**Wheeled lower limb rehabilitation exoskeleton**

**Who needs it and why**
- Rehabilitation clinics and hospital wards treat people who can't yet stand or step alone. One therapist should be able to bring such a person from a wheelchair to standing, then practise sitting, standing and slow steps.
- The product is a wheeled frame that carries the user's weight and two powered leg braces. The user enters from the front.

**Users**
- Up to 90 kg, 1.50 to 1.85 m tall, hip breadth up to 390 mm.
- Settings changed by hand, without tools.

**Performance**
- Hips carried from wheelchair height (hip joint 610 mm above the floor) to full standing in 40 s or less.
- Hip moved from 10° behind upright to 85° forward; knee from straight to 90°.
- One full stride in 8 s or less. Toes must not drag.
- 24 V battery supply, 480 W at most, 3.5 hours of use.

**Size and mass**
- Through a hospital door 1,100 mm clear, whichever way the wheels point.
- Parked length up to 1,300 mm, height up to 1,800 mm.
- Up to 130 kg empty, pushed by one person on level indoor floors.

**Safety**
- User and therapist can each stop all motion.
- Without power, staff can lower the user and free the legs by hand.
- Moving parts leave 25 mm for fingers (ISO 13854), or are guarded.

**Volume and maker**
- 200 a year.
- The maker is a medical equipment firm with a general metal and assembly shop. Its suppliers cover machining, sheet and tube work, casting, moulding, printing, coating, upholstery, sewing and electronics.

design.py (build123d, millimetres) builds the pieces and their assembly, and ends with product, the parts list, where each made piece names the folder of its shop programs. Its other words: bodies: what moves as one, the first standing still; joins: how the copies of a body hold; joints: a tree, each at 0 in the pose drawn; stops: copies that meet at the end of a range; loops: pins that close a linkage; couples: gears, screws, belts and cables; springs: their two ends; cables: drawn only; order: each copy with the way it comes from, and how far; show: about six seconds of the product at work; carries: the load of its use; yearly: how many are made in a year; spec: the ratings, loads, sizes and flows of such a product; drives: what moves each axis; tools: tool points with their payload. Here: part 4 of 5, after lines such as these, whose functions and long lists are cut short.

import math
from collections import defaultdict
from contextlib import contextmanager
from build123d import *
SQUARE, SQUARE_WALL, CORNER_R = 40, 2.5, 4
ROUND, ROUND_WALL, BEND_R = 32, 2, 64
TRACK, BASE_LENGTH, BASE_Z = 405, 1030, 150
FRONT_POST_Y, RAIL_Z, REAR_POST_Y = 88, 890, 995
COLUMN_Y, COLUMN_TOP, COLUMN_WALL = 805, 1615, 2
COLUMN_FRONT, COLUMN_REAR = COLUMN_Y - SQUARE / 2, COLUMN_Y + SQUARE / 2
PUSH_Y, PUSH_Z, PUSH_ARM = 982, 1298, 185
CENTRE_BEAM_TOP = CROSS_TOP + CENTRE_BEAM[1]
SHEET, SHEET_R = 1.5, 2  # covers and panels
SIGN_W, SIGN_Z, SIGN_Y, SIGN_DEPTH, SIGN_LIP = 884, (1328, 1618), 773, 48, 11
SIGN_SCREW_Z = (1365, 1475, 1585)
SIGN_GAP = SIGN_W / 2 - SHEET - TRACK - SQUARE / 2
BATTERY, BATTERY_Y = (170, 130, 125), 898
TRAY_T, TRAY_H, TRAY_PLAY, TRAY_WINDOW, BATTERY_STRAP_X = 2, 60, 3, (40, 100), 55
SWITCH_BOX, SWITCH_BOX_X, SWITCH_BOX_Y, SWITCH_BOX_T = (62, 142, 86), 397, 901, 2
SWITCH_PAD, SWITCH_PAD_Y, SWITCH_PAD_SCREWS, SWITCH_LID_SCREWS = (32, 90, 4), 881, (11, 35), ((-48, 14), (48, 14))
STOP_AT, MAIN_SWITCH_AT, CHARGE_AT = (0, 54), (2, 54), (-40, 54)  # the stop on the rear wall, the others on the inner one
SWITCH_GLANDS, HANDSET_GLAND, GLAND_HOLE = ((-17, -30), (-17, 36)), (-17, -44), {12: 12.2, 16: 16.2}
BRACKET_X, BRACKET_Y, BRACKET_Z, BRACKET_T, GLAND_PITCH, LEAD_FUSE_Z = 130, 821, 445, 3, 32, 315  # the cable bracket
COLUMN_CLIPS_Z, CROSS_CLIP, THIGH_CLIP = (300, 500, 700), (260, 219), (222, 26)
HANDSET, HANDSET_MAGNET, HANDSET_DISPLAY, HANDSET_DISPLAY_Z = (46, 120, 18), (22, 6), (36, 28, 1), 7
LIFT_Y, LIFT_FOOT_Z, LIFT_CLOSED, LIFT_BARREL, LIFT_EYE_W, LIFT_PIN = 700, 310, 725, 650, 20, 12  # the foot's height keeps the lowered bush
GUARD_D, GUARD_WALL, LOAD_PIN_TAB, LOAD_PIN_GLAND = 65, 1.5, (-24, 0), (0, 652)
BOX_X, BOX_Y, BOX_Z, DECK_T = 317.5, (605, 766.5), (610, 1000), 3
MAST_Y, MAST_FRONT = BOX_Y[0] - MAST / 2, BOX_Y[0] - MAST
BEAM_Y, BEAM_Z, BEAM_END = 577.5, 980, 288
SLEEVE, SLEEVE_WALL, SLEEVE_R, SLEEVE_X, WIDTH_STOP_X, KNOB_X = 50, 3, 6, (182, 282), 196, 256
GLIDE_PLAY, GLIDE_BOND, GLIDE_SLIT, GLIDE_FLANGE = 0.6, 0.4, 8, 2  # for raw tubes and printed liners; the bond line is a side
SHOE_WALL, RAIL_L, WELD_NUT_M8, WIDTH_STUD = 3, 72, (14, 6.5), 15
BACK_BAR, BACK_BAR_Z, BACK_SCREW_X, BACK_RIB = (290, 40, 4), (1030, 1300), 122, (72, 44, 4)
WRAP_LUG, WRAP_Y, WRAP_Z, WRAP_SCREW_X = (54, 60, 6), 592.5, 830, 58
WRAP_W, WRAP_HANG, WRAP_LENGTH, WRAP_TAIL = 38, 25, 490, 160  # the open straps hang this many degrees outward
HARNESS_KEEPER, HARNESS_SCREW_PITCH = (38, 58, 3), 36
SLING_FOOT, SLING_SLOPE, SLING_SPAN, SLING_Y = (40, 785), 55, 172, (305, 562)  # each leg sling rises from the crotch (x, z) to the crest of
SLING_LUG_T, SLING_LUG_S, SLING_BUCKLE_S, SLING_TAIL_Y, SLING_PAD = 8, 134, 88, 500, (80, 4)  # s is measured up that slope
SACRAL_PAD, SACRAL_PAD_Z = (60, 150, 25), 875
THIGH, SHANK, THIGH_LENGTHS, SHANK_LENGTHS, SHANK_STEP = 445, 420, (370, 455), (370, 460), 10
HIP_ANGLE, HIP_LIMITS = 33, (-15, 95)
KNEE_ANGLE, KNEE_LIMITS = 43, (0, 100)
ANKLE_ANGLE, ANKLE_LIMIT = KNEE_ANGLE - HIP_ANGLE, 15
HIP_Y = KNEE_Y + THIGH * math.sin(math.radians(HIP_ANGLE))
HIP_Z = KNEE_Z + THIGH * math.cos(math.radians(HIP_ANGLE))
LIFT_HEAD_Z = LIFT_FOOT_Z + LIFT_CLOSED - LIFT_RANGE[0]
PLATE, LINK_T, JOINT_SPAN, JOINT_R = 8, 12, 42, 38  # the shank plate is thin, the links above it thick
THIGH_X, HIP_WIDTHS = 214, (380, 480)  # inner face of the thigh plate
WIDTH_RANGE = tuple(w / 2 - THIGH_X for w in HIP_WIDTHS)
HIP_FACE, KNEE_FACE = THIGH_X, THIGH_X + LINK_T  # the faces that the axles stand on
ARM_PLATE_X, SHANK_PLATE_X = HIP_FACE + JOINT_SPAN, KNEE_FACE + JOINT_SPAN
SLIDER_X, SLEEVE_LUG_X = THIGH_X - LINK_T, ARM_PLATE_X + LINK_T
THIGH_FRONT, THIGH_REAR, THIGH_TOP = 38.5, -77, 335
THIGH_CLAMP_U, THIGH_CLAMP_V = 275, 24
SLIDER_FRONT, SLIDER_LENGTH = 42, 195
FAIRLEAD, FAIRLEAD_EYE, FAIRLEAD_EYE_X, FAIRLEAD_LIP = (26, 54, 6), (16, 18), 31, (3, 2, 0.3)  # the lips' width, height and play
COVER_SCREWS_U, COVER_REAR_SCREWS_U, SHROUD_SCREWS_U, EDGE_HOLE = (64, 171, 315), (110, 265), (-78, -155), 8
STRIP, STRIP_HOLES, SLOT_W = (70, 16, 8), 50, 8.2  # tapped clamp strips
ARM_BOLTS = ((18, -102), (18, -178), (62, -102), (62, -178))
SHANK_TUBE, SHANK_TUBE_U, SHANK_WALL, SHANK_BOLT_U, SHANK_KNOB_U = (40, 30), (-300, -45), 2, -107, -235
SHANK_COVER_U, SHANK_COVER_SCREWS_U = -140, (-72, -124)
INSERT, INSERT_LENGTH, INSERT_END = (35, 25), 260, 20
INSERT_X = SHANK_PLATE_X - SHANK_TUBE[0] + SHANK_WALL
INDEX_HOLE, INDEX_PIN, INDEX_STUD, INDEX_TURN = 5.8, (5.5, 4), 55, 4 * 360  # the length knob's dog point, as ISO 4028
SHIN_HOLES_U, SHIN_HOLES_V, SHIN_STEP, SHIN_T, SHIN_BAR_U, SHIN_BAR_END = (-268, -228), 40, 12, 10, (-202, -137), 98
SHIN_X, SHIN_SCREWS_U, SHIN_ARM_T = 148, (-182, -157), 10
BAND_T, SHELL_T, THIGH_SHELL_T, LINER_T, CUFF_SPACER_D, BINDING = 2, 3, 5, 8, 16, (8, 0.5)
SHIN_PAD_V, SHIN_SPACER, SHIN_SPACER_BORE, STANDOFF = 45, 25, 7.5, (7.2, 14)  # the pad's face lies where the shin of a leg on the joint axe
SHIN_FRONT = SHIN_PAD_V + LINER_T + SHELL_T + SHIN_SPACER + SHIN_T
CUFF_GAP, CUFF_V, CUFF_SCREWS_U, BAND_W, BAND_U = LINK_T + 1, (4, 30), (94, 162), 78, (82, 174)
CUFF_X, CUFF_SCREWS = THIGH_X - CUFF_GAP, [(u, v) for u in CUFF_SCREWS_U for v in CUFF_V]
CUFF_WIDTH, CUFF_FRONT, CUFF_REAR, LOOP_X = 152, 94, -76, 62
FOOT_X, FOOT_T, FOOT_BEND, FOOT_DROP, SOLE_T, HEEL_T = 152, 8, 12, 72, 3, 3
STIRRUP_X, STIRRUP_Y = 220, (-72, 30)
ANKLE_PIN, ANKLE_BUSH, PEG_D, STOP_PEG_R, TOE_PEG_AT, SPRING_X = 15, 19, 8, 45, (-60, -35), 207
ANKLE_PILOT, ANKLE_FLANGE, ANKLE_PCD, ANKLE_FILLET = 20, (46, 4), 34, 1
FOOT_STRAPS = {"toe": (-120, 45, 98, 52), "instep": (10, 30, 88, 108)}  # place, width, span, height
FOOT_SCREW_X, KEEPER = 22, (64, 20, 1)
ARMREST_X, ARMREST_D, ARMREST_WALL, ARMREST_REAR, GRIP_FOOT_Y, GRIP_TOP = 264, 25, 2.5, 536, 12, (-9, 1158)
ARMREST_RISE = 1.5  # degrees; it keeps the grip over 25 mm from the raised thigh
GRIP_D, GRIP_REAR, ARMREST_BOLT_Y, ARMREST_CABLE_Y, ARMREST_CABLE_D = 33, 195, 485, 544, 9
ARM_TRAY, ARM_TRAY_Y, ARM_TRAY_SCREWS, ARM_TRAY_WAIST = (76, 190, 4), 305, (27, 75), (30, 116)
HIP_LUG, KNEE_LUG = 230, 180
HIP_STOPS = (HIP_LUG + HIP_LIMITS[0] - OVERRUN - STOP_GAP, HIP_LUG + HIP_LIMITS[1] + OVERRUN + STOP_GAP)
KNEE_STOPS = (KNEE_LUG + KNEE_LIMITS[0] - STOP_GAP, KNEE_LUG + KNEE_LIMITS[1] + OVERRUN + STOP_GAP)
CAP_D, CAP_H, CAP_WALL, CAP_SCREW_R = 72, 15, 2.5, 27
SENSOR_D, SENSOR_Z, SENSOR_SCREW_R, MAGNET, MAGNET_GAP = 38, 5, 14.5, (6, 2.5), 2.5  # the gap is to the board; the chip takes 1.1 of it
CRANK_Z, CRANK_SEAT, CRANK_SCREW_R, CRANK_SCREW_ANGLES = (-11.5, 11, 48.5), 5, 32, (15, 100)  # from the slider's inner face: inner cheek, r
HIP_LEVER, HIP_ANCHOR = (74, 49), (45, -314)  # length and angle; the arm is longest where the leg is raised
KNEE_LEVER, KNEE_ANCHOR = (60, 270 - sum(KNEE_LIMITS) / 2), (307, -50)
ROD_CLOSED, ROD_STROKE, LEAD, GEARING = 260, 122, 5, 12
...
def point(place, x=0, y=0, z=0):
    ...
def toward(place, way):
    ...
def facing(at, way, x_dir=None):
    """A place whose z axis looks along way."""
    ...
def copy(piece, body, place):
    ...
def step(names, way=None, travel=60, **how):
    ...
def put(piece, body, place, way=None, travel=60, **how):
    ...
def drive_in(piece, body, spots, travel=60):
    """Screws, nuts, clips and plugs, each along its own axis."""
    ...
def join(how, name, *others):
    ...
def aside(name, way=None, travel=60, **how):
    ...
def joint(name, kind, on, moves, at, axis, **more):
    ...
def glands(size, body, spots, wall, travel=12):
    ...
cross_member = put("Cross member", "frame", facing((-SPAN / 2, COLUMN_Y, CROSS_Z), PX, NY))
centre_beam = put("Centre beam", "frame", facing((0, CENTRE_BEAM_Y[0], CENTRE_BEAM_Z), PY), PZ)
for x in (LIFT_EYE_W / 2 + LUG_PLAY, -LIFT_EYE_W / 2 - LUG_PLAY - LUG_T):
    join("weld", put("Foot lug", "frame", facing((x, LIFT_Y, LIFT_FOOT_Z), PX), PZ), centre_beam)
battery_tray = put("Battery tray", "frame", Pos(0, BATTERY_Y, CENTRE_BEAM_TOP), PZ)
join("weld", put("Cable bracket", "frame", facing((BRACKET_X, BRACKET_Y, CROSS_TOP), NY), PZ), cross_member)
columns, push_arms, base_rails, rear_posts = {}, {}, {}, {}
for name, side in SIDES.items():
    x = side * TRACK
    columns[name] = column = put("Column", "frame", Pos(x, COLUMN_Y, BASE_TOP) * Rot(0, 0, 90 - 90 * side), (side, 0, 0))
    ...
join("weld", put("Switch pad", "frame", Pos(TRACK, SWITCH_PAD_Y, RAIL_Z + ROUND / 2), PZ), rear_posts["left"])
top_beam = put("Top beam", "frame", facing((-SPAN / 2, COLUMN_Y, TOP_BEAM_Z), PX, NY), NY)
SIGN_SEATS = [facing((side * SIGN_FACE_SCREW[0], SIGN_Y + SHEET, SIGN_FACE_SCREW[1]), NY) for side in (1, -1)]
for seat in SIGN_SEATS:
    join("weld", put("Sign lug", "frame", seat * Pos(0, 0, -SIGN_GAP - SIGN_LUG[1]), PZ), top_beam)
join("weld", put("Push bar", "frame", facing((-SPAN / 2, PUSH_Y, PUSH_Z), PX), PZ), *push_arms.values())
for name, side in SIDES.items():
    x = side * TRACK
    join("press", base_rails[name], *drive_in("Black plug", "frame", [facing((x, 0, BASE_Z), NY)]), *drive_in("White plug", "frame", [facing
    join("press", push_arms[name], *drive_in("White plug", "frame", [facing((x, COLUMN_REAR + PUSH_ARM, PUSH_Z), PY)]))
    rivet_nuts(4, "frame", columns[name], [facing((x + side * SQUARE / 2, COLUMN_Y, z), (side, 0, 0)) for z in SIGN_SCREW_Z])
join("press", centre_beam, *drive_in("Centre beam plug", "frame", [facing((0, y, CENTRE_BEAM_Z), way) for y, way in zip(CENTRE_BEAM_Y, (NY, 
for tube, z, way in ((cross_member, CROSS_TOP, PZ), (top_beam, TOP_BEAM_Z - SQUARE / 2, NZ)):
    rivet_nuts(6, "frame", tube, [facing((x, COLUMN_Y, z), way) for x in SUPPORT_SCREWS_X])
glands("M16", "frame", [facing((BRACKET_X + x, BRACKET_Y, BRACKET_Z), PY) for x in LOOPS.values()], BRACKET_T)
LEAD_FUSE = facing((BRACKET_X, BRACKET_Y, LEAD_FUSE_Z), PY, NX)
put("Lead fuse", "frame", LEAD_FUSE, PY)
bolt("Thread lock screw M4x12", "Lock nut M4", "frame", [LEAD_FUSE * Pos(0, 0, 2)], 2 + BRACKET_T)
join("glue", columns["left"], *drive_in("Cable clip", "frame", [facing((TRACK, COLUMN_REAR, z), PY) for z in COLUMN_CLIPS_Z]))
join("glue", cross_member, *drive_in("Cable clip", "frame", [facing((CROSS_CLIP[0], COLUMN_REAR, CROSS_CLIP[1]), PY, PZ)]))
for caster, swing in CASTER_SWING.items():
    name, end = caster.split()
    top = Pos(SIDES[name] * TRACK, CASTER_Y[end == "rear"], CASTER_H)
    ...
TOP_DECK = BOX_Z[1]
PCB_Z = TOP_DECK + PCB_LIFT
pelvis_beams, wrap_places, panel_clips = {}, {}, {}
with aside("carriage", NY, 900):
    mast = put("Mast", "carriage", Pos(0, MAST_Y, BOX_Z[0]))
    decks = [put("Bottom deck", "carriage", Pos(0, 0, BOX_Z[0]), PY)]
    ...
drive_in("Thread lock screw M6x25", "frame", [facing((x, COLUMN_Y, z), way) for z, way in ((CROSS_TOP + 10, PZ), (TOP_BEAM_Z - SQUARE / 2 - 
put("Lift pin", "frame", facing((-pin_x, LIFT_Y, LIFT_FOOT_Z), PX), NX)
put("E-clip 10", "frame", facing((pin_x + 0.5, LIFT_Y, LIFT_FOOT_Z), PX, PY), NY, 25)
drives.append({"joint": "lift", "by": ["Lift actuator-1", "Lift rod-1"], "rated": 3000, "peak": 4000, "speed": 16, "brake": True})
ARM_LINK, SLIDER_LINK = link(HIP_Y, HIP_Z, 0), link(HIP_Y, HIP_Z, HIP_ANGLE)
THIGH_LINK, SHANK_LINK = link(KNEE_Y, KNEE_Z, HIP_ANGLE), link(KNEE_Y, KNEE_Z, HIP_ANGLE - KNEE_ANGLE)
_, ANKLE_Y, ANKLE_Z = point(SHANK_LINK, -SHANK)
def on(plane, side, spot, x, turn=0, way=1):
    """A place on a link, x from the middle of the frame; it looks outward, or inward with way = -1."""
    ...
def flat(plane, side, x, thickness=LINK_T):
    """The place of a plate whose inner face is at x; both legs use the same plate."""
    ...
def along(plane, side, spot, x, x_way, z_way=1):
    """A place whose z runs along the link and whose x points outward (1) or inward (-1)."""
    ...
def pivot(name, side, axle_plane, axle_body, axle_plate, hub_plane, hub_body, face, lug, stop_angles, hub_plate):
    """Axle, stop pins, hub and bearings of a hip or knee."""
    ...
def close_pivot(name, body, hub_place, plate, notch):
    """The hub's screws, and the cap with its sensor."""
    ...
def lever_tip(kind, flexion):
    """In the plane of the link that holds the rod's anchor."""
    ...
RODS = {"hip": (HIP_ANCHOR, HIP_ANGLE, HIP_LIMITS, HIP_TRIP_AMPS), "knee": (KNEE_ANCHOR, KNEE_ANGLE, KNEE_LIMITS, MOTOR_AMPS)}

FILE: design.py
def push_rod(name, side, plane, x, parent, child, anchor_way, way_in):
    """A ball-screw push rod from the anchor on parent to the lever's tip on child, with its two posts."""
    kind = name.split()[-1]
    anchor, drawn, limits, trip_amps = RODS[kind]
    run, posts = Vector(*lever_tip(kind, drawn)) - Vector(*anchor), []
    runs = [Vector(*lever_tip(kind, flexion)) - Vector(*anchor) for flexion in range(limits[0], limits[1] + 1)]
    swings = [math.degrees(math.atan2(run.cross(other).Z, run.dot(other))) for other in runs]
    arms = [abs(Vector(*anchor).cross(other.normalized()).Z) for other in runs]
    inward = (run * (Vector(*anchor).dot(run) / run.dot(run)) - Vector(*anchor)).normalized()
    at = plane * Plane((*anchor, side * x), x_dir=inward.cross(run), z_dir=run).location
    case, rod, screw, rotor = (f"{name} {part}" for part in ("rod case", "push rod", "ball screw", "motor"))
    up, down, out = toward(at, PZ), toward(at, NZ), run.length - ROD_CLOSED
    motor_axis, eye = at * Pos(0, MOTOR_Y, 0), at * Pos(0, 0, run.length) * Rot(180, 0, 0)
    with aside(f"{name} drive", way_in, 80):
        plate = put("Motor plate", case, at)
        step([copy("Screw bearing outer ring", case, at * Pos(0, 0, THRUST_Z)), copy("Screw bearing inner ring", screw, at * Pos(0, 0, THRUST_Z))], up)
        spindle = [copy("Ball screw", screw, at), copy("Ball nut", rod, at * Pos(0, 0, NUT_HOME + NUT_L + out))]
        step(spindle, up)
        motor = [copy("Leg motor", case, motor_axis * Pos(0, 0, MOTOR_FACE)), copy("Leg motor shaft", rotor, motor_axis)]
        release = copy("Brake release", f"{name} brake release", motor_axis * Pos(0, 0, MOTOR_FACE))
        step([*motor, release], up)
        drive_in("Thread lock screw M3x12", case, [at * Pos(*spot, CASE_TOP + MOTOR_SINK[1]) * Rot(180, 0, 0) for spot in MOTOR_SCREWS])
        pulleys = []
        for piece, body, axis in (("Screw pulley", screw, at), ("Motor pulley", rotor, motor_axis)):
            put("Pulley key", body, axis, toward(axis, NX), 25)
            pulleys.append(put(piece, body, axis, down))
        join("glue", pulleys[1], *drive_in("Thread lock set screw", rotor, [motor_axis * facing((4.5 + 6, 0, SET_SCREW_Z), PX)], 20))  # thread lock
        join("glue", spindle[0], *drive_in("Thread lock spindle nut", screw, [at * Pos(0, 0, PULLEY_Z[0]) * Rot(180, 0, 0)]))  # thread lock
        belt = put("Belt", case, at, in_place="wound")  # endless: laid round the flanged pulley and slid on to the plain one
        join("glue", put("Push tube", rod, at * Pos(0, 0, NUT_HOME + NUT_L + out), up, 130), spindle[1])  # thread lock
        with aside(f"{name} guide", up, 240):
            guide = put("Guide tube", case, at)
            bush = put("Guide bush", case, at, up)
            join("press", bush, guide)
            put("Wiper ring", case, at * Pos(0, 0, WIPER_Z), in_place="opened")
        join("glue", guide, plate)  # thread lock
        put("Belt case", case, at, down)
        drive_in("Thread lock screw M4x40", case, [at * Pos(*spot, EYE_NECK) * Rot(180, 0, 0) for spot in CASE_SCREWS])
        for body, place, holder, way in ((case, at, parent, anchor_way), (rod, eye, child, -anchor_way)):
            with aside(f"{body} end", toward(place, NZ)):
                rod_eye = put("Rod eye", body, place)
                join("press", rod_eye, *drive_in("Eye bush", body, [place * facing((-EYE_BUSH[1] / 2, 0, 0), PX)]))
                drive_in("Jam nut", body, [place * Pos(0, 0, EYE_NECK - 5)])
            post = facing(Vector(place.position) - Vector(side * way * JOINT_SPAN / 2, 0, 0), (side * way, 0, 0), toward(place, PZ))
            posts.append(put("Rod post", holder, post, toward(post, NZ)))
            put("E-clip 8", holder, post * Pos(0, 0, POST_SHOULDER + EYE_W + 0.3), toward(post, NX), 20)
    joint(f"{name} rod swing", "hinge", parent, case, at.position, PX, range=[round(min(swings) - 0.5, 1), round(max(swings) + 0.5, 1)])
    joint(f"{name} stroke", "slide", case, rod, at.position, up, range=[round(-out, 2), round(ROD_STROKE - out, 2)])
    joint(screw, "hinge", case, screw, at.position, up)
    joint(rotor, "hinge", case, rotor, motor_axis.position, up)  # the gearbox's output; the armature inside turns twelve times as fast
    joint(f"{name} brake release", "hinge", case, f"{name} brake release", point(motor_axis, z=MOTOR_FACE + MOTOR_L), up, range=[0, RELEASE_TURN], holds_by=[release, motor[0]])
    loops.append({"between": [rod, child], "at": xyz(eye.position), "axis": list(PX)})
    couples.append({"follows": screw, "drive": f"{name} stroke", "ratio": -360 / LEAD, "between": spindle, "unit": True})
    couples.append({"follows": rotor, "drive": screw, "between": pulleys, "belt": belt})
    # Torque is rated at full flexion, speed at the lever's longest arm, and the peak at the driver's trip current
    rated = ROD_FORCE * arms[-1] / 1000
    drives.append({"joint": name, "by": motor, "rated": math.floor(rated), "peak": math.floor(rated * trip_amps / MOTOR_AMPS), "speed": round(math.degrees(ROD_SPEED / max(arms))), "brake": True})
    return at, posts


def post_screw(body, post, place, plate=LINK_T):
    drive_in("Thick washer M8", body, [place])
    join("glue", post, *drive_in(f"Thread lock screw M8x{plate + 2 * THICK_WASHER}", body, [place * Pos(0, 0, THICK_WASHER)]))  # thread lock


def upholster(kind, body, place, way, travel=80):
    with aside(f"{body} {kind} pad", way, travel):
        up, name = toward(place, PZ), kind.title()
        board = put(f"{name} board", body, place)
        join("press", board, *drive_in("T-nut", body, [place * Pos(*spot, BOARD_T) for spot in PADS[kind][1]]))
        join("glue", put(f"{name} foam", body, place, up), board)
        join("glue", put(f"{name} cover", body, place, up), board)  # its hem is stapled to the back of the board
    return board


ARMREST_PLACE = Pos(0, SOCKET_Y, BEAM_Z + ROUND / 2) * Rot(-ARMREST_RISE, 0, 0) * Pos(0, -SOCKET_Y, -BEAM_Z - ROUND / 2)
GRIP_END = Pos(0, *GRIP_TOP) * Rot(GRIP_LEAN, 0, 0)
FEET_CLEAR = {"lift": 120}  # lengths and ankles move with the feet off the floor
rods, caps, fairleads = {}, {}, {}

for name, side in SIDES.items():
    arm, slider, thigh, shank, ankle, foot = (f"{name} {part}" for part in ("hip arm", "thigh slider", "thigh", "shank", "shank insert", "foot"))
    out, inward, hand = (side, 0, 0), (-side, 0, 0), name.title()

    # hip arm: sleeve, lug, socket and nuts are welded as one
    rest, sleeve_top = ARMREST_PLACE * Pos(side * ARMREST_X, 0, 0), BEAM_Z + SLEEVE / 2
    with aside(f"{name} sleeve", path=[[side * (BEAM_END - SLEEVE_X[0] + GLIDE_FLANGE + 0.5), 0, 0], [0, -60, 0], [-60 * side, 0, 0], [0, -600, 0]]):
        place = facing((side * SLEEVE_X[0], BEAM_Y, BEAM_Z), out, (0, -side, 0))
        sleeve = put("Hip sleeve", arm, place)
        socket = put("Armrest socket", arm, rest * facing((0, SOCKET_Y, BEAM_Z), NY, out), NY)
        join("weld", sleeve, socket, put("Sleeve lug", arm, flat(ARM_LINK, side, SLEEVE_LUG_X), NZ))
        join("weld", sleeve, *drive_in("Weld nut M8", arm, [Pos(side * x, BEAM_Y, sleeve_top) for x in (WIDTH_STOP_X, KNOB_X)]))
        join("weld", socket, *drive_in("Weld nut M6", arm, [rest * facing((-side * ROUND / 2, ARMREST_BOLT_Y, BEAM_Z), inward)]))
        join("glue", put("Glide liner", arm, place, inward, 120), sleeve)
        join("snap", socket, *drive_in("Round grommet", arm, [rest * facing((side * ROUND / 2, ARMREST_CABLE_Y, BEAM_Z), out)]))
    (width_stop,) = drive_in("Thread lock cap screw M8x16", arm, [Pos(side * WIDTH_STOP_X, BEAM_Y, sleeve_top + WELD_NUT_M8[1])], 30)
    (width_knob,) = drive_in("Width knob", arm, [Pos(side * KNOB_X, BEAM_Y, BEAM_Z + SQUARE / 2 + WIDTH_STUD)], 30)
    join("press", pelvis_beams[name], *drive_in("Black plug", "carriage", [facing((side * BEAM_END, BEAM_Y, BEAM_Z), out)], 30))
    joint(f"{name} hip width", "slide", "carriage", arm, (side * KNOB_X, BEAM_Y, BEAM_Z), out, range=list(WIDTH_RANGE), holds_by=[width_knob, pelvis_beams[name]])
    stops += [{"joint": f"{name} hip width", "at": at, "between": [width_stop, pelvis_beams[name]]} for at in WIDTH_RANGE]

    # forearm support
    with aside(f"{name} forearm support", toward(rest, NY), 160):
        top, up = BEAM_Z + ARMREST_D / 2, toward(rest, PZ)
        tube = put("Armrest tube", arm, rest)
        join("weld", put("Arm tray", arm, rest * Pos(0, ARM_TRAY_Y, top), up), tube)
        join("press", put("Foam grip", arm, rest, along=tube), tube)
        join("glue", tube, *drive_in("Grip stop button", arm, [rest * GRIP_END * Rot(0, 0, 90 + 90 * side)]))
        upholster("arm", arm, rest * Pos(0, ARM_PAD_Y, top + ARM_TRAY[2]), up)
        drive_in("Thread lock screw M6x16", arm, [rest * facing((*spot, top), NZ) for spot in four(*ARM_TRAY_SCREWS, (0, ARM_TRAY_Y))])
    drive_in("Reach knob", arm, [rest * facing((side * ROUND / 2, ARMREST_BOLT_Y, BEAM_Z), out)])

    with aside(f"{name} leg", path=[[-9 * side, 0, 0], [0, -800, 0]]):
        # thigh
        thigh_plate = put("Thigh plate", thigh, flat(THIGH_LINK, side, THIGH_X))
        slider_plate = put("Thigh slider", slider, flat(SLIDER_LINK, side, SLIDER_X), inward)
        put("Clamp strip", thigh, on(THIGH_LINK, side, (THIGH_CLAMP_U, THIGH_CLAMP_V), KNEE_FACE), out)
        spots = [on(THIGH_LINK, side, (THIGH_CLAMP_U + u, THIGH_CLAMP_V), SLIDER_X, way=-1) for u in (0, STRIP_HOLES)]
        drive_in("Thick washer M8", thigh, spots)
        clamp_screws = drive_in("Screw M8x40", thigh, [spot * Pos(0, 0, THICK_WASHER) for spot in spots])
        join("glue", thigh_plate, *drive_in("Cable clip", thigh, [on(THIGH_LINK, side, THIGH_CLIP, KNEE_FACE, 90)]))
        fairleads[name] = flat(SLIDER_LINK, side, SLIDER_X) * FAIRLEAD_SEAT * Rot(0, 0, 90 - 90 * side)
        drive_in("Fairlead", slider, [fairleads[name]])
        drive_in("Thread lock screw M3x12", slider, [fairleads[name] * Pos(*spot, FAIRLEAD[2]) for spot in FAIRLEAD_SCREWS], 20)
        hip_hub, hip_pins, hip_place = pivot(f"{name} hip", side, SLIDER_LINK, slider, slider_plate, ARM_LINK, arm, HIP_FACE, HIP_LUG, HIP_STOPS, LINK_T)
        knee_hub, knee_pins, knee_place = pivot(f"{name} knee", side, THIGH_LINK, thigh, thigh_plate, SHANK_LINK, shank, KNEE_FACE, KNEE_LUG, KNEE_STOPS, PLATE)

        # thigh cuff
        for spot in CUFF_SCREWS:
            put("Cuff spacer", thigh, on(THIGH_LINK, side, spot, CUFF_X - BAND_T), inward)
        middle = along(THIGH_LINK, side, (CUFF_MIDDLE, 0), CUFF_X, -1, side)
        with aside(f"{name} thigh cuff", inward):
            shell = put("Thigh shell", thigh, middle)
            for u in BAND_U:
                place = along(THIGH_LINK, side, (u, 0), CUFF_X, -1, side)
                loop = put("Band loop", thigh, place * Pos(LOOP_X, CUFF_FRONT, 0), toward(place, PY))
                band = put("Thigh band", thigh, place, in_place="wound")
                join("glue", band, shell)
                join("tie", band, loop)  # the band's ends are wound round the loop's bars
                join("sew", band, *(put("Band binding", thigh, place * Pos(0, 0, way * (BAND_W - BINDING[0]) / 2), in_place="wound") for way in (1, -1)))
        drive_in("Thread lock countersunk screw M5x30", thigh, [on(THIGH_LINK, side, spot, CUFF_X - BAND_T - THIGH_SHELL_T, way=-1) for spot in CUFF_SCREWS], 35)
        join("glue", put("Thigh liner", thigh, middle, path=[toward(middle, (15, 15, 0)), toward(THIGH_LINK, (-220, 0, 0))]), shell)

        # drives
        rods[f"{name} hip"], posts = push_rod(f"{name} hip", side, ARM_LINK, HIP_FACE + JOINT_SPAN / 2, arm, slider, -1, out)
        post_screw(slider, posts[1], on(ARM_LINK, side, lever_tip("hip", HIP_ANGLE), SLIDER_X, way=-1))
        put(f"{hand} crank guard", slider, SLIDER_LINK * Pos(0, 0, side * SLIDER_X), toward(SLIDER_LINK, (*polar(1, HIP_LEVER[1]), 0)), 140)
        drive_in("Thread lock screw M4x12", slider, [on(SLIDER_LINK, side, spot, SLIDER_X - CRANK_SEAT, way=-1) for spot in CRANK_SCREWS], 20)
        hip_arm = put("Hip arm", arm, flat(ARM_LINK, side, ARM_PLATE_X), out)
        post_screw(arm, posts[0], on(ARM_LINK, side, HIP_ANCHOR, SLEEVE_LUG_X))
        join("glue", put("Rail shoe", arm, on(ARM_LINK, side, (RAIL_AT[0], FORK_ROOT), ARM_PLATE_X, 90 - 90 * side), PY), hip_arm)
        caps[f"{name} hip"] = close_pivot(f"{name} hip", arm, hip_place, LINK_T, 90)
        rods[f"{name} knee"], posts = push_rod(f"{name} knee", side, THIGH_LINK, KNEE_FACE + JOINT_SPAN / 2, thigh, shank, 1, out)
        post_screw(thigh, posts[0], on(THIGH_LINK, side, KNEE_ANCHOR, THIGH_X, way=-1))

        # shank
        down_shank, tube_x = toward(SHANK_LINK, NX), SHANK_PLATE_X - SHANK_TUBE[0] / 2
        with aside(f"{name} shank", out):
            shank_tube = put("Shank tube", shank, along(SHANK_LINK, side, (SHANK_TUBE_U[0], 0), tube_x, 1))
            join("weld", shank_tube, put("Shin arm", shank, flat(SHANK_LINK, side, SHANK_PLATE_X, SHIN_ARM_T), out),
                 put("Nut strip", shank, on(SHANK_LINK, side, (SHANK_BOLT_U, 0), SHANK_PLATE_X - SHANK_WALL - STRIP[2]), toward(SHANK_LINK, PX), 90))
            put("Shank plate", shank, flat(SHANK_LINK, side, SHANK_PLATE_X, PLATE), out)
            drive_in("Thread lock screw M8x20", shank, [on(SHANK_LINK, side, (SHANK_BOLT_U + u, 0), SHANK_PLATE_X + PLATE) for u in (0, STRIP_HOLES)])
            put("Shank cover", shank, SHANK_LINK * Pos(0, 0, side * tube_x), toward(SHANK_LINK, PY))
            drive_in("Thread lock screw M3x6", shank, [SHANK_LINK * facing((u, SHANK_TUBE[1] / 2 + SHEET, side * tube_x), PY) for u in SHANK_COVER_SCREWS_U], 20)
        post_screw(shank, posts[1], on(THIGH_LINK, side, lever_tip("knee", KNEE_ANGLE), SHANK_PLATE_X + PLATE), PLATE)
        caps[f"{name} knee"] = close_pivot(f"{name} knee", shank, knee_place, PLATE, -90)

        # covers
        with aside(f"{name} thigh cover", out):
            cover = put(f"{hand} thigh cover", thigh, THIGH_LINK * Pos(0, 0, side * THIGH_X))
            place = THIGH_LINK * facing((COVER_CLIP[0], THIGH_FRONT, side * COVER_CLIP[1]), NY, PZ)
            join("glue", cover, put("Cable clip", thigh, place, path=[toward(place, (0, 0, 30)), [-60 * side, 0, 0]]))
        edge_x = side * (THIGH_X + LINK_T / 2)
        drive_in("Thread lock screw M3x6", thigh, [THIGH_LINK * facing((u, THIGH_FRONT + SHEET, edge_x), PY) for u in COVER_SCREWS_U]
                 + [THIGH_LINK * facing((u, THIGH_REAR - SHEET, edge_x), NY) for u in COVER_REAR_SCREWS_U], 20)
        put(f"{hand} hip shroud", slider, SLIDER_LINK * Pos(0, 0, side * SLIDER_X), out, 90)
        drive_in("Thread lock screw M3x6", slider, [SLIDER_LINK * facing((u, SLIDER_FRONT + SHEET, edge_x - side * LINK_T), PY) for u in SHROUD_SCREWS_U], 20)

        # ankle and foot
        sole_place, axis = Pos(side * FOOT_X, ANKLE_Y, ANKLE_Z), on(SHANK_LINK, side, (-SHANK, 0), 0)
        with aside(f"{name} lower leg", down_shank, 170):
            insert = put("Shank insert", ankle, along(SHANK_LINK, side, (-SHANK - INSERT_END, 0), INSERT_X + INSERT[0] / 2, 1))
            join("press", put("Ankle bush", ankle, axis * Pos(0, 0, INSERT_X), inward), insert)
            with aside(f"{name} foot", inward):
                foot_plate_copy = put(f"{hand} foot plate", foot, sole_place)
                join("weld", put("Heel band", foot, sole_place, PZ), foot_plate_copy)
                join("glue", put("Sole", foot, sole_place, NZ), foot_plate_copy)
                pin = facing((side * STIRRUP_X, ANKLE_Y, ANKLE_Z), out)
                put("Ankle pin", foot, pin, inward)
                drive_in("Thread lock countersunk screw M4x12", foot, [pin * Pos(*spot, -ANKLE_FLANGE[1]) * Rot(180, 0, 0) for spot in ANKLE_SCREWS])
                for kind, strap in FOOT_STRAPS.items():
                    place = sole_place * Pos(0, strap[0], -FOOT_DROP) * Rot(0, 0, (90 + 90 * side) * (kind == "toe"))
                    with aside(f"{name} {kind} strap", PZ, 140):
                        band = put(f"{kind.title()} strap", foot, place)
                        if kind == "toe":
                            r = strap_arch(kind)
                            join("tie", band, put("Strap loop", foot, place * Pos(strap[2] / 2 - r, 0, strap[3] - r) * Rot(0, -35, 0) * Pos(r + (LAP - BAND_T) / 2, 0, 0), in_place="threaded"))
                    put("Strap keeper", foot, sole_place * Pos(0, strap[0], BAND_T - FOOT_DROP), path=[[0, 0, 8], [0, -220, 0]])
                drive_in("Thread lock screw M3x8", foot, [sole_place * Pos(*spot, BAND_T + KEEPER[2] - FOOT_DROP) for spot in FOOT_SCREWS], 15)
                toe_peg = facing((side * STIRRUP_X, ANKLE_Y + TOE_PEG_AT[0], ANKLE_Z + TOE_PEG_AT[1]), out)
                put("Toe peg", foot, toe_peg, inward, 30)
                drive_in("Lock nut M6", foot, [toe_peg * Pos(0, 0, FOOT_T)])
            put("E-clip 12", foot, axis * Pos(0, 0, STIRRUP_X + ANKLE_GROOVE), toward(axis, NX), 25)
            stop_peg_place = on(SHANK_LINK, side, (STOP_PEG_R - SHANK, 0), INSERT_X + INSERT[0] - SHANK_WALL)
            stop_peg = put("Stop peg", ankle, stop_peg_place, inward)
            drive_in("Lock nut M6", ankle, [stop_peg_place * Pos(0, 0, SHANK_WALL)])
            low, high = (Vector(side * SPRING_X, ANKLE_Y + y, ANKLE_Z + z) for y, z in (TOE_PEG_AT, SPRING_TOP))
            pull = (high - low).normalized()
            spring = put("Toe spring", foot, facing(low - pull * SPRING_OVER, xyz(pull), xyz(pull.cross(Vector(PX)))), inward, 30)
            springs.append({"copy": spring, "from": [foot, xyz(low - pull * SPRING_OVER)], "to": [ankle, xyz(high + pull * SPRING_OVER)]})
        knob_place = on(SHANK_LINK, side, (SHANK_KNOB_U, 0), INSERT_X + SHANK_WALL + INDEX_STUD - INDEX_PIN[1])  # its shoulder presses the insert to the tube's wall
        (length_knob,) = drive_in("Length knob", f"{name} length knob", [knob_place])

        # shin cuff
        with aside(f"{name} shin cuff", toward(SHANK_LINK, PY), 250):
            place = SHANK_LINK * facing((0, SHIN_PAD_V + LINER_T + SHELL_T + BAND_T, side * SHIN_X), PX, NZ)
            shell = put("Shin shell", shank, place)
            join("press", shell, *(put("Standoff M5", shank, place * facing((0, -BAND_T - SHELL_T, u), PY), toward(place, NY), 20) for u in SHIN_SCREWS_U))
            join("glue", put("Shin liner", shank, place, toward(place, NY)), shell)
            for strap in ("Shin strap", "Calf strap"):
                join("glue", put(strap, shank, place, in_place="wound"), shell)
            drive_in("Shin spacer", shank, [place * facing((0, -BAND_T, u), PY) for u in SHIN_SCREWS_U])
            put(f"{hand} shin bracket", shank, SHANK_LINK, toward(SHANK_LINK, PY), 200)
            drive_in("Thread lock screw M5x35", shank, [SHANK_LINK * facing((u, SHIN_FRONT, side * SHIN_X), PY) for u in SHIN_SCREWS_U])
        drive_in("Star knob", shank, [on(SHANK_LINK, side, (u, SHIN_HOLES_V), SHIN_BRACKET_X + SHIN_T) for u in SHIN_HOLES_U])
    drive_in("Thread lock screw M6x20", arm, [on(ARM_LINK, side, spot, SLEEVE_LUG_X + LINK_T) for spot in ARM_BOLTS], 30)

    joint(f"{name} hip", "hinge", arm, slider, point(ARM_LINK, z=side * (HIP_FACE + JOINT_SPAN / 2)), NX, range=[a - HIP_ANGLE for a in HIP_LIMITS])
    joint(f"{name} thigh length", "slide", slider, thigh, point(THIGH_LINK, THIGH_CLAMP_U, THIGH_CLAMP_V, side * THIGH_X), toward(THIGH_LINK, NX),
          range=[length - THIGH for length in THIGH_LENGTHS], holds_by=[thigh_plate, slider_plate], after=FEET_CLEAR)
    joint(f"{name} knee", "hinge", thigh, shank, point(THIGH_LINK, z=side * (KNEE_FACE + JOINT_SPAN / 2)), PX, range=[a - KNEE_ANGLE for a in KNEE_LIMITS])
    joint(f"{name} length knob", "screw", shank, f"{name} length knob", knob_place.position, out, pitch=PITCH[8], range=[0, 360 * math.ceil(INDEX_STUD / PITCH[8])], comes_out=True)
    joint(f"{name} shank length", "slide", shank, ankle, point(SHANK_LINK, SHANK_KNOB_U, 0, side * tube_x), down_shank,
          range=[length - SHANK for length in SHANK_LENGTHS], holds_by=[length_knob, insert], after={**FEET_CLEAR, f"{name} length knob": INDEX_TURN})
    ankle_range = [-ANKLE_LIMIT - ANKLE_ANGLE, ANKLE_LIMIT - ANKLE_ANGLE]
    joint(f"{name} ankle", "hinge", ankle, foot, (side * tube_x, ANKLE_Y, ANKLE_Z), NX, range=ankle_range, holds_by="load", after=FEET_CLEAR)
    stops += [{"joint": f"{name} thigh length", "at": length - THIGH, "between": [screw, slider_plate]} for length, screw in zip(THIGH_LENGTHS, clamp_screws[::-1])]
    stops += [{"joint": f"{name} shank length", "at": length - SHANK, "between": [length_knob, insert]} for length in SHANK_LENGTHS]
    stops += [{"joint": f"{name} ankle", "at": at, "between": [stop_peg, foot_plate_copy]} for at in ankle_range]
    stops.append({"joint": f"{name} knee", "at": -KNEE_ANGLE, "between": [knee_hub, knee_pins[0]]})

# ---------------------------------------------------------------- back and harness
# Straps, here and on the legs, are laid round in place and closed by hook and loop
with aside("backrest", PZ, 450):
    back_board = upholster("back", "carriage", facing((0, BACK_Y, BACK_PAD_Z), NY), None)
    join("glue", back_board, *drive_in("Thick washer M6", "carriage", [facing((side * BACK_SCREW_X, BACK_Y, BACK_BAR_Z[1]), PY) for side in (1, -1)]))
    chest_belt = put("Chest belt", "carriage", Pos(), in_place="wound")
    buckle = put("Belt buckle", "carriage", Pos(0, CHEST_FRONT, BELT_STRAP_Z), NY)
    for side in (1, -1):
        strap = put("Belt strap", "carriage", Pos(0, 0, BELT_STRAP_Z) * Rot(0, 90 - 90 * side, 0), in_place="threaded")
        join("sew", strap, chest_belt)
        join("tie", strap, buckle)  # it is wound round the buckle's bar
drive_in("Thread lock screw M6x16", "carriage", [facing((side * BACK_SCREW_X, MAST_FRONT, BACK_BAR_Z[0]), PY) for side in (1, -1)], 20)
join("glue", put("Sacral pad", "carriage", facing((0, MAST_FRONT, SACRAL_PAD_Z), NY), NY), mast)
slings = {}
for name, side in SIDES.items():
    seat, place = facing((side * BACK_SCREW_X, MAST_FRONT, BACK_BAR_Z[1]), PY, NX), Pos(side * BACK_SCREW_X, 0, 0)
    (buckle,) = drive_in("Cam buckle", "carriage", [seat])
    drive_in("Thread lock screw M6x20", "carriage", [seat * Pos(0, 0, CAM_BASE)])
    strap = put("Shoulder strap", "carriage", place, in_place="threaded")
    join("sew", strap, chest_belt, put("Shoulder pad", "carriage", place, (side, 0, 0), 130))
    join("sew", strap, *(put("Shoulder flap", "carriage", place * Pos(way * (SHOULDER_FLAP_W + SHOULDER_SEAM) / 2, 0, 0), (0, -1, 1)) for way in (1, -1)))

    # the pelvic wrap: a wing and its strap on each lug, with one half of the buckle
    place = Pos(side * WRAP_SCREW_X, WRAP_Y - 1.5 * WEB_T, WRAP_Z) * Rot(0, -side * WRAP_HANG, 0)
    with aside(f"{name} pelvic wrap", NY, 15):
        wing = put("Pelvic wrap", "carriage", Pos(0, -WEB_T / 2, 0) * wrap_places[name])
        join("sew", wing, put("Wing binding", "carriage", Pos(0, -WEB_T - BINDING[1] * (side < 0), 0) * wrap_places[name], NY))
        buckle = put("Wrap buckle" if side > 0 else "Wrap buckle tongue", "carriage", place * Pos(0, (WEB_T - fold_width(2 * WEB_T)) / 2, -WRAP_LENGTH), NY)
        strap = put("Wrap strap", "carriage", place, in_place="threaded")
        join("sew", strap, wing)
        join("tie", strap, buckle)  # it is wound round the buckle's bar
    keepers = [place * facing((0, -WEB_T / 2, 0), NY)]

    # the leg sling, which hangs from the pelvis beam
    cos, sin = polar(1, SLING_SLOPE)
    slings[name] = place = Plane((side * SLING_FOOT[0], 0, SLING_FOOT[1]), x_dir=(side * cos, 0, sin), z_dir=(-sin, 0, side * cos)).location
    with aside(f"{name} leg sling", NY, 15):
        buckle = put("Belt buckle", "carriage", place * Pos(SLING_BUCKLE_S, SLING_Y[0], 0))
        strap = put("Leg sling", "carriage", place, in_place="threaded")
        join("tie", strap, buckle)  # it is wound round the buckle's bars
        join("sew", strap, put("Sling pad", "carriage", place, toward(place, PX), 40))
    keepers.append(place * facing((SLING_LUG_S, SLING_Y[1] - BAND_T, 0), NY, PZ))
    for keeper in keepers:
        drive_in("Harness keeper", "carriage", [keeper], 15)
        drive_in("Thread lock screw M6x16", "carriage", [keeper * Pos(*spot, HARNESS_KEEPER[2]) for spot in KEEPER_HOLES], 20)

# ---------------------------------------------------------------- battery, switch box and sign
BATTERY_TOP = CENTRE_BEAM_TOP + TRAY_T + BATTERY[2]
join("rests", put("Battery", "frame", Pos(0, BATTERY_Y, CENTRE_BEAM_TOP + TRAY_T), PZ, 100), battery_tray)
for side in (1, -1):  # the straps close by hook and loop
    join("tie", put("Battery strap", "frame", Pos(side * BATTERY_STRAP_X, BATTERY_Y, CENTRE_BEAM_TOP), in_place="wound"), battery_tray)
SWITCH_PLACE = Pos(SWITCH_BOX_X, SWITCH_BOX_Y, RAIL_Z + ROUND / 2 + SWITCH_PAD[2])
with aside("switch box", PZ):
    switch_box = put("Switch box", "frame", SWITCH_PLACE)
    join("press", switch_box, *drive_in("Clinch nut M4", "frame", [SWITCH_PLACE * facing((SWITCH_BOX[0] / 2 - SHEET - SWITCH_BOX_T, *spot), NX) for spot in SWITCH_LID_SCREWS], 15))
drive_in("Thread lock screw M4x6", "frame", [SWITCH_PLACE * Pos(*spot, SWITCH_BOX_T) for spot in SWITCH_BOX_SCREWS])
glands("M12", "frame", [SWITCH_PLACE * facing((*spot, 0), NZ, PY) for spot in SWITCH_GLANDS], SWITCH_BOX_T, 100)
seat = SWITCH_PLACE * facing((STOP_AT[0], SWITCH_BOX[1] / 2, STOP_AT[1]), PY)
drive_in("Stop button", "frame", [seat])
put("Panel nut", "frame", seat * Pos(0, 0, -SWITCH_BOX_T) * Rot(180, 0, 0), path=[[0, -50, 0], [0, 0, 80]])
for piece, spot in (("Main switch", MAIN_SWITCH_AT), ("Charge socket", CHARGE_AT)):
    seat = SWITCH_PLACE * facing((SHEET - SWITCH_BOX[0] / 2, *spot), NX)
    drive_in(piece, "frame", [seat])
    drive_in("Panel nut", "frame", [seat * Pos(0, 0, -SWITCH_BOX_T) * Rot(180, 0, 0)], 80)
with aside("switch lid", PX):
    put("Switch lid", "frame", SWITCH_PLACE)
    glands("M12", "frame", [SWITCH_PLACE * Pos(*HANDSET_GLAND, SWITCH_BOX[2])], SHEET)
drive_in("Thread lock screw M4x6", "frame", [SWITCH_PLACE * facing((SWITCH_BOX[0] / 2, *spot), PX) for spot in SWITCH_LID_SCREWS])
HANDSET_PLACE = Pos(TRACK, COLUMN_REAR, PUSH_Z + SQUARE / 2 + HANDSET[1] / 2)
with aside("handset", PY):
    handset = copy("Handset", "frame", HANDSET_PLACE)
    step([handset, copy("Handset display", "frame", HANDSET_PLACE), copy("Handset stop", "frame", HANDSET_PLACE * facing((HANDSET_STOP[0], HANDSET[2], HANDSET_STOP[1]), PY))])
    magnet = put("Handset magnet", "frame", HANDSET_PLACE * facing((0, 0, 0), PY), NY)
    join("glue", magnet, handset)
join("rests", handset, push_arms["left"])
join("magnet", magnet, columns["left"])
with aside("sign", PZ, 320):
    sign = put("Sign", "frame", Pos(0, SIGN_Y, SIGN_Z[0]))
    for side in (1, -1):
        for z in SIGN_SCREW_Z:
            put("Sign spacer", "frame", facing((side * (TRACK + SQUARE / 2), COLUMN_Y, z), (side, 0, 0)), PY)
    for seat in SIGN_SEATS:
        put("Sign spacer", "frame", seat * Pos(0, 0, -SIGN_GAP), PY)
drive_in("Thread lock screw M4x20", "frame", [seat * Pos(0, 0, SHEET) for seat in SIGN_SEATS])
drive_in("Thread lock screw M4x30", "frame", [facing((side * SIGN_W / 2, COLUMN_Y, z), (side, 0, 0)) for side in (1, -1) for z in SIGN_SCREW_Z])

# ================================================================ cables
# Rails
#   Pack, 25.6 V, 30 A: the battery and its own fuse; load lead 2 x 4 mm2. Both poles of the contactor lie in series in its plus core.
#   Drives, 25.6 V, 30 A: contactor to fuse block; a fuse (legs 10 A, lift 15 A) and 2 x 1.5 mm2 to each of the five drivers.
#   Return: the fuse block's negative bus is never switched, and the controller's 0 V comes from it alone. Each driver's signal ground has a 1 A fuse.
#   Control, 25.6 V, 1.6 A: 4 mm2 from the battery's second socket to the 5 A lead fuse, 0.75 mm2 to the key switch, then the control cable to the controller and its 3 A fuse.
#   Logic, 5 V, 1 A: the controller's converter; for encoders, angle sensors and load pin. The handset takes 0.1 A of the control rail.
#   Charge, 29.2 V, 2 A: XLR socket to the battery, through the same lead and fuse.
#   The controller reads all five currents and keeps their sum within 480 W.
# Loads and inputs
#   Hip and knee motors (6 A) with brake (0.3 A) and encoder: each on its own driver board, by an 8-core cable with 0.75 mm2 motor cores.
#   Lift motor (8.5 A, 11.3 A peak) with Hall encoder: lift driver board, by 2 x 1.5 mm2 and 4 signal cores in the hanging loop; its end switches are inside it.
#   Each motor lead has two contacts of the driver's plug; the lift's cable is laid through its glands before they are crimped on.
#   Drivers: direction, PWM, brake, brake feed, current, encoder, limit, arm and fault lines, by a 13-core lead each to the controller.
#   A comparator and a latch on each driver shut its bridge without the processor, and keep it shut until the therapist resets it on the handset.
#   The limit of each leg is set on the handset, and comes from a converter on the controller. Fixed resistors cap it: hips 7 A, knees 6 A; the lift's is 12 A. A broken lead gives none.
#   Hip and knee angle sensors: PWM inputs of the controller, by a 3-core cable each.
#   Load pin: an analogue input, by a 3-core cable. It sets the share of weight that the legs bear, and stops the lift when the feet land.
#   Handset: RS-485 and a hold-to-run line, through the switch box and the 7-core control cable. It shows charge, weight share, force limits and faults, and sounds at a trip or a low battery.
#   Stop: key switch, stop button, the handset's stop, control cable and both grips' stops lie in series, and feed the contactor's coil and the four brakes.
#   Any of them cuts all five drivers and closes the brakes, whatever the processor does. There is no fan.
#   Without power, the ring on the lift's rod lowers the user, and the wing on each motor frees its joint; the leg slings carry the user meanwhile.
#   The controller limits knee and hip together, so that the longest leg's heel stays ahead of the cross member and the hanging loops.
# The plugs on the cables' ends, and the short wires inside the switch box, are left off
PCB_TOP = PCB_Z + PCB_T
SIDE_PLUG_Z, TOP_PLUG_Z = PCB_TOP + 5, PCB_TOP + 8
WINDOW_Y, WINDOW_Z, TRUNK_Y = BOX_Y[0] + 12, ROD_WINDOW[1][0] + 8, BOX_Y[1] - 8
LOOP_LOW, LOOP_Y, BEHIND_BRACKET, UNDER_CARRIAGE = 328, 779, 885, 246
cables = []


def cable(d, *runs, finish="black rubber"):
    """Each run is a body and the corners that it carries; a corner is rounded to just over three diameters, unless it names a radius (x, y, z, r)."""
    corners, through = [(body, Vector(*spot[:3]), max([3.3 * d, *spot[3:]])) for body, *spots in runs for spot in spots], []
    ways = [(b - a).normalized() for (_, a, _), (_, b, _) in zip(corners, corners[1:])]
    for (body, here, r), before, after in zip(corners, ways[:1] + ways, ways + ways[-1:]):
        cut = r * math.tan(math.radians(before.get_angle(after)) / 2)
        marks = [(here - before * cut, before), (here + after * cut, after)] if cut > 0.5 else [(here, after)]
        through += [[body, xyz(spot), xyz(way)] for spot, way in marks]
    cables.append({"d": d, "finish": finish, "through": through})

def to_driver(axis, plug, z):
    """From height z up through the grommet and into a socket at the driver's rear edge; a hip's cables pass round the width rail."""
    x, y = DRIVER_X[axis] + DRIVER_PLUGS[plug][0], PCB_Y + DRIVER_PLUGS[plug][1]
    rise_x, turn_z = math.copysign(min(abs(x) - 48, 216), x), {"supply": 956, "motor": 966}[plug]
    way = [(rise_x, TRUNK_Y - 6, z), (rise_x, TRUNK_Y - 6, turn_z), (x, GROMMET_Y, turn_z)] if "hip" in axis else [(x, GROMMET_Y, z)]
    return [*way, (x, GROMMET_Y, SIDE_PLUG_Z), (x, y, SIDE_PLUG_Z)]


def to_controller(plug, z, beside_it=0):
    """Along the rear panel at height z, up through a grommet and down into a socket at the controller's rear edge."""
    x, y = CONTROLLER_X + CONTROLLER_PLUGS[plug][0] + beside_it, PCB_Y + CONTROLLER_PLUGS[plug][1]
    hole = min(GROMMET_X, key=lambda hole: abs(hole - x))
    up = (hole + math.copysign(16, x - hole), GROMMET_Y + 5) if abs(x - hole) > 19 else (x, GROMMET_Y)
    return [(up[0], TRUNK_Y, z), (*up, TOP_DECK - 20), (*up, TOP_PLUG_Z + 18), (x, y, TOP_PLUG_Z + 18), (x, y, TOP_PLUG_Z)]


def hanging_loop(name):
    """Forward through its gland in the bracket, down into a loop, and up through a gland in the bottom deck."""
    (x, y), fixed_x = LOOP_GLANDS[name], BRACKET_X + LOOPS[name]
    return [("frame", (fixed_x, BEHIND_BRACKET, BRACKET_Z), (fixed_x, LOOP_Y, BRACKET_Z), (fixed_x, LOOP_Y, LOOP_LOW)),
            ("carriage", (x, y, LOOP_LOW), (x, y, BOX_Z[0] - 30), (x, y, BOX_FLOOR + 10))]


# supply
load, charge = ((x, BATTERY_Y + y, BATTERY_TOP + 10) for x, y in BATTERY_SOCKETS.values())
pole_in, pole_out = ((CONTACTOR_AT[0] + way * CONTACTOR_POLES[0], CONTACTOR_AT[1], BOX_FLOOR + CONTACTOR_POLES[1]) for way in (1, -1))
*fuses, fuse_stud = [(FUSE_BLOCK_AT[0] + x, FUSE_BLOCK_AT[1] + y, BOX_FLOOR + 20) for x, y in (*FUSE_WAYS, FUSE_STUD)]
cable(POWER_CABLE, ("frame", load, (*load[:2], BRACKET_Z), (BRACKET_X, load[1], BRACKET_Z)), *hanging_loop("power"),
      ("carriage", (*LOOP_GLANDS["power"], 785), (*pole_in[:2], 785), pole_in))
cable(POWER_CABLE, ("carriage", pole_out, (*pole_out[:2], 790), (150, 630, 800), (-130, 630, 800), (*fuse_stud[:2], 790), fuse_stud))
for k, (axis, fuse) in enumerate(zip(sorted(DRIVER_X, key=DRIVER_X.get), fuses)):
    z = (800 if DRIVER_X[axis] < 0 else 712) - 8 * k  # over the right strut, or under it
    rise = to_driver(axis, "supply", z + 40 * (DRIVER_X[axis] < 0))
    way = [(*fuse[:2], z - 40)] if DRIVER_X[axis] < 0 else [(*fuse[:2], z), (fuse[0] + 45, TRUNK_Y - 6, z), (rise[0][0] - 60, TRUNK_Y - 6, z)]
    cable(SUPPLY_CABLE, ("carriage", fuse, *way, *rise), finish="red rubber")
cable(LEAD_CABLE, ("carriage", fuses[5], (*fuses[5][:2], 668), *to_controller("switch box", 668, 5)))
lift_x, lift_plug = BRACKET_X + LOOPS["lift"], (LIFT_SOCKET[0], LIFT_Y, LIFT_FOOT_Z + LIFT_SOCKET[1])
lift_way = [lift_plug, (lift_plug[0] + 30, *lift_plug[1:]), (lift_plug[0] + 30, LIFT_Y, UNDER_CARRIAGE), (lift_x, COLUMN_FRONT, UNDER_CARRIAGE), (lift_x, BEHIND_BRACKET, UNDER_CARRIAGE)]
cable(LIFT_CABLE, ("frame", *lift_way), *hanging_loop("lift"), ("carriage", (*LOOP_GLANDS["lift"], 840), *to_driver("lift", "motor", 920)))
cable(SENSOR_CABLE, ("carriage", point(LOAD_PIN, z=-20), point(LOAD_PIN, z=-36), point(LOAD_PIN, -10, -50, -36), (*LOAD_PIN_GLAND, LIFT_HEAD_Z - 150), (*LOAD_PIN_GLAND, TOP_DECK - 40),
                     (CONTROLLER_X, LIFT_Y - 30, TOP_DECK - 60), *to_controller("load pin", TOP_DECK - 60)))

# switch box: both cables are clipped down the back of the left column and along the cross member
clip_y, fuse_ends = COLUMN_REAR + 5, [point(LEAD_FUSE, 0, y, 9) for y in (10, 46)]
for k, spot in enumerate(SWITCH_GLANDS):
    (x, y, z), clip_x, clip_z = point(SWITCH_PLACE, *spot), TRACK - 4 + 8 * k, CROSS_CLIP[1] + 4 - 8 * k
    down = ("frame", (x, y, z + 12), (x, y, z - 50), (clip_x, clip_y, z - 150), (clip_x, clip_y, clip_z))
    if k == 0:
        x = BRACKET_X + LOOPS["control"]
        cable(CONTROL_CABLE, (*down, (x, clip_y, clip_z), (x, BEHIND_BRACKET, 270)), *hanging_loop("control"),
              ("carriage", (*LOOP_GLANDS["control"], 660), (LOOP_GLANDS["control"][0] - 20, TRUNK_Y, 700), *to_controller("switch box", 700)))
    else:
        cable(CONTROL_CABLE, (*down, (BRACKET_X, clip_y, clip_z), fuse_ends[0]))
over_battery = charge[2] + 24
cable(MOTOR_CABLE, ("frame", fuse_ends[1], (*fuse_ends[1][:2], 390), (100, 985, over_battery), (charge[0], 985, over_battery), (*charge[:2], over_battery), charge))
handset_gland = point(SWITCH_PLACE, *HANDSET_GLAND, SWITCH_BOX[2])
# The handset's lead is coiled, and draws out to 2 m; it is drawn straight
lead = [point(HANDSET_PLACE, x - HANDSET[0] / 2, HANDSET[2] / 2, 12 - HANDSET[1] / 2) for x in (0, -18)]
cable(CONTROL_CABLE, ("frame", *lead, (lead[1][0], handset_gland[1], PUSH_Z - 50), (*handset_gland[:2], handset_gland[2] + 60), (*handset_gland[:2], handset_gland[2] - 10)), finish="grey rubber")
coil = (CONTACTOR_AT[0], CONTACTOR_AT[1] + 25, BOX_FLOOR + 45)
cable(LEAD_CABLE, ("carriage", coil, (coil[0], TRUNK_Y, coil[2]), (coil[0], TRUNK_Y, 775), *to_controller("contactor", 775)))

# controller to drivers; the leads to the left hood pass under the deck
for k, (axis, x) in enumerate(DRIVER_X.items()):
    start, end = (CONTROLLER_X + CONTROLLER_PLUGS[axis][0], PCB_Y + CONTROLLER_PLUGS[axis][1]), (x + DRIVER_PLUGS["control"][0], PCB_Y + DRIVER_PLUGS["control"][1])
    z, way = TOP_PLUG_Z + (34 if axis == "right hip" else 26 if x < 0 else 20), []
    if x > 0:
        down, up, under = (GROMMET_X[-1] + 15, GROMMET_Y + 5 * (k - 1)), (x + 18, GROMMET_Y), TOP_DECK - 20 - 5 * k
        way = [(*down, z), (*down, under), (*up, under), (*up, z)]
    cable(LEAD_CABLE, ("carriage", (*start, TOP_PLUG_Z), (*start, z), *way, (*end, z), (*end, TOP_PLUG_Z)), finish="grey rubber")

# legs
for name, side in SIDES.items():
    arm, slider, thigh, shank = (f"{name} {part}" for part in ("hip arm", "thigh slider", "thigh", "shank"))
    plug_y, plug_z = MOTOR_Y + MOTOR_PLUG[0], MOTOR_FACE + MOTOR_PLUG[1]
    hip_rod, knee_rod, hip_cap, knee_cap = rods[f"{name} hip"], rods[f"{name} knee"], caps[f"{name} hip"], caps[f"{name} knee"]
    in_cap = [(SENSOR_PLUG[0] + 2, 0, SENSOR_Z + PCB_T + 2.4), (CAP_D / 2 + 14, 0, SENSOR_Z + PCB_T + 2.4)]

    cable(MOTOR_CABLE, (f"{name} hip rod case", point(hip_rod, 0, plug_y, plug_z), point(hip_rod, 0, plug_y, plug_z - 30)),
          ("carriage", (side * 216, WINDOW_Y, WINDOW_Z), (side * 212, 680, WINDOW_Z - 40), *to_driver(f"{name} hip", "motor", WINDOW_Z - 40)))

    def under_arm(by):
        """From the outer side of the hip arm to its inner side."""
        return [point(ARM_LINK, u, v, side * (x + by)) for u, v, x in ((-48 - by, -140, 274), (-48 - by, -150, 244), (-26, -180, 240))]

    def over_hip(by, rise):
        """Through both clips in the thigh, the fairlead beside the hub, a free hanging loop and the clip on the front panel, then over the window's trim.

        Nothing holds the loop between fairlead and panel: its slack serves the hip's whole swing, the thigh's length and the hip's width.
        Both cables are of a flexing grade, and are taped together along the loop.
        """
        (top, x), panel = COVER_CLIP, panel_clips[side] * Pos(side * by, 0, CLIP_BED)
        clipped = [point(THIGH_LINK, THIGH_CLIP[0] + u, THIGH_CLIP[1] + by, side * (KNEE_FACE + CLIP_BED)) for u in (-24, 16)]
        below, above = (point(THIGH_LINK, top + u, THIGH_FRONT - CLIP_BED, side * (x + by)) for u in (-24, 20))
        eye, sill = point(fairleads[name], side * HIP_LOOP_CREST, FAIRLEAD_EYE_X + by), point(panel, y=WINDOW_Z + rise - PANEL_CLIP[1])
        return [(thigh, *clipped, below, (*above, HIP_LOOP_R)), (slider, (*eye, HIP_LOOP_R)),
                ("carriage", (*point(panel, y=-HIP_LOOP_DROP), HIP_LOOP_R), point(panel), sill, (sill[0], WINDOW_Y + 40, WINDOW_Z))]

    cable(MOTOR_CABLE, (f"{name} knee rod case", point(knee_rod, 0, plug_y, plug_z), point(knee_rod, 0, plug_y, plug_z - 30)), *over_hip(-4, 26),
          ("carriage", *to_driver(f"{name} knee", "motor", WINDOW_Z)))
    z = WINDOW_Z - 20 + 5 * side
    # Between the cap's jaws and the clip on the thigh plate, a free bow serves the knee's whole swing.
    bow = [(*spot, KNEE_LOOP_R) for spot in (point(knee_cap, KNEE_LOOP_V, *in_cap[0][1:]), point(SHANK_LINK, 0, KNEE_LOOP_V, side * KNEE_LOOP_X))]
    cable(SENSOR_CABLE, (shank, point(knee_cap, *in_cap[0]), *bow), (thigh, point(THIGH_LINK, KNEE_LOOP_U, 30, side * KNEE_LOOP_X)), *over_hip(5, 2),
          ("carriage", (side * 208, TRUNK_Y, z), *to_controller(f"{name} knee sensor", z)))
    z -= 20
    cable(SENSOR_CABLE, (arm, *(point(hip_cap, *spot) for spot in in_cap), point(ARM_LINK, -2, -88, side * 276), *under_arm(0)),
          ("carriage", (side * 223, WINDOW_Y, WINDOW_Z), (side * 226, TRUNK_Y, z), *to_controller(f"{name} hip sensor", z)))
    rest, z = ARMREST_PLACE * Pos(side * ARMREST_X, 0, 0), 785 + 4 * side
    in_tube = [(0, GRIP_FOOT_Y - 3, 40), (0, GRIP_FOOT_Y + 38, 0), (0, ARMREST_BOLT_Y - 60, 6), (0, ARMREST_BOLT_Y + 15, 6), (0, ARMREST_CABLE_Y, 0), (side * 29, ARMREST_CABLE_Y, 0)]
    cable(SENSOR_CABLE, (arm, point(rest * GRIP_END, z=-12), *(point(rest, x, y, BEAM_Z + up) for x, y, up in in_tube), point(ARM_LINK, -20, -134, side * 290), *under_arm(4)),
          ("carriage", (side * 227, WINDOW_Y, WINDOW_Z), (side * 232, TRUNK_Y, z), *to_controller(f"{name} grip", z)))


# ================================================================ the product
def copies(piece, shape):
    return [place * shape for place in places[piece]]


def made(folder, material, finish, **more):
    return {"folder": folder, "material": material, "finish": finish, **more}


def unit(name, material, finish, grams, **more):
    return {"bought": name, "material": material, "finish": finish, "grams": grams, **more}


def thread(male, d, start, end, pitch=None, at=(0, 0)):
    return {"male": male, "d": d, "pitch": pitch or PITCH[d], "from": [*at, start], "to": [*at, end]}


def posture(left, right, height):
    """Hip and knee flexion of both legs, and the height of the hips."""
    move = {"lift": round(height - HIP_Z, 1)}
    for name, (hip, knee) in zip(SIDES, (left, right)):
        move.update({f"{name} hip": hip - HIP_ANGLE, f"{name} knee": knee - KNEE_ANGLE})
    return move


CASTER = "swivel caster 100 mm, M12 stem, 125 kg"
LIFT_ACTUATOR = ("patient hoist actuator 24 V 200 W, 3000 N, stroke 500, 12:1 worm, self-locking Tr20 x 4 screw, safety nut, push-only spline, "
                 "manual lowering ring, Hall encoder, end switches, plug-in cable")
LEG_MOTOR = ("coreless DC gear motor, 40 mm, 24 V 150 W, 0.177 N m at 6 A and 7000 rpm, with 12:1 planetary gearbox, "
             "0.4 N m brake with hand release, encoder and suppression capacitors")
PIVOT_BEARING = "angular contact ball bearing 7202-B-2RS for pairing, 15 x 35 x 11"
CONTACTOR = "two-pole DC contactor 24 V 50 A with terminal cover"
FUSE_BLOCK = "blade fuse block with cover, 6 ways with negative bus: 4 x 10 A, 15 A and a spare"
HANDSET_UNIT = "wired handset 24 V, RS-485, with 1.8 inch display, sounder, 6 keys, latching emergency stop 24 V 3 A and 2 m coiled lead"
WRAP_BUCKLE = "side-release buckle 38 mm, adjustable at both ends"
BALL_SCREW = "ball screw 12 x 5 with machined end and nut"
SCREW_BEARING = "two-row angular contact bearing 3000-2RS, 10 x 26 x 12"
GAIT = [((36, 55), (4, 3)), ((24, 5), (-8, 4)), ((14, 10), (4, 30))]  # swing, heel strike, toe off
USER_SEAT = [{"on": f"Sling pad-{k}", "at": point(place, BAND_T + SLING_PAD[1], HIP_Y + 20), "payload_kg": 90 / 2} for k, place in enumerate(slings.values(), 1)]
USER_LEGS = [  # thigh, and shank with foot, of a 90 kg user, each at its centre of mass
    {"on": f"{piece}-{k}", "at": point(plane, u, 0, side * x), "payload_kg": kg}
    for k, side in enumerate(SIDES.values(), 1)
    for piece, plane, u, x, kg in (("Thigh shell", THIGH_LINK, 250, CUFF_X - CUFF_WIDTH / 2, 9), ("Shin shell", SHANK_LINK, -255, SHIN_X, 5.5))
]

if __name__ == "__main__":
    assembly = Compound(children=[
        *copies("Base rail", make_base_rail()),  # Base rail
        *copies("Side rail", make_side_rail()),  # Side rail
        *copies("Hoop", make_hoop()),  # Hoop
        *copies("Front infill", make_front_infill()),  # Front infill
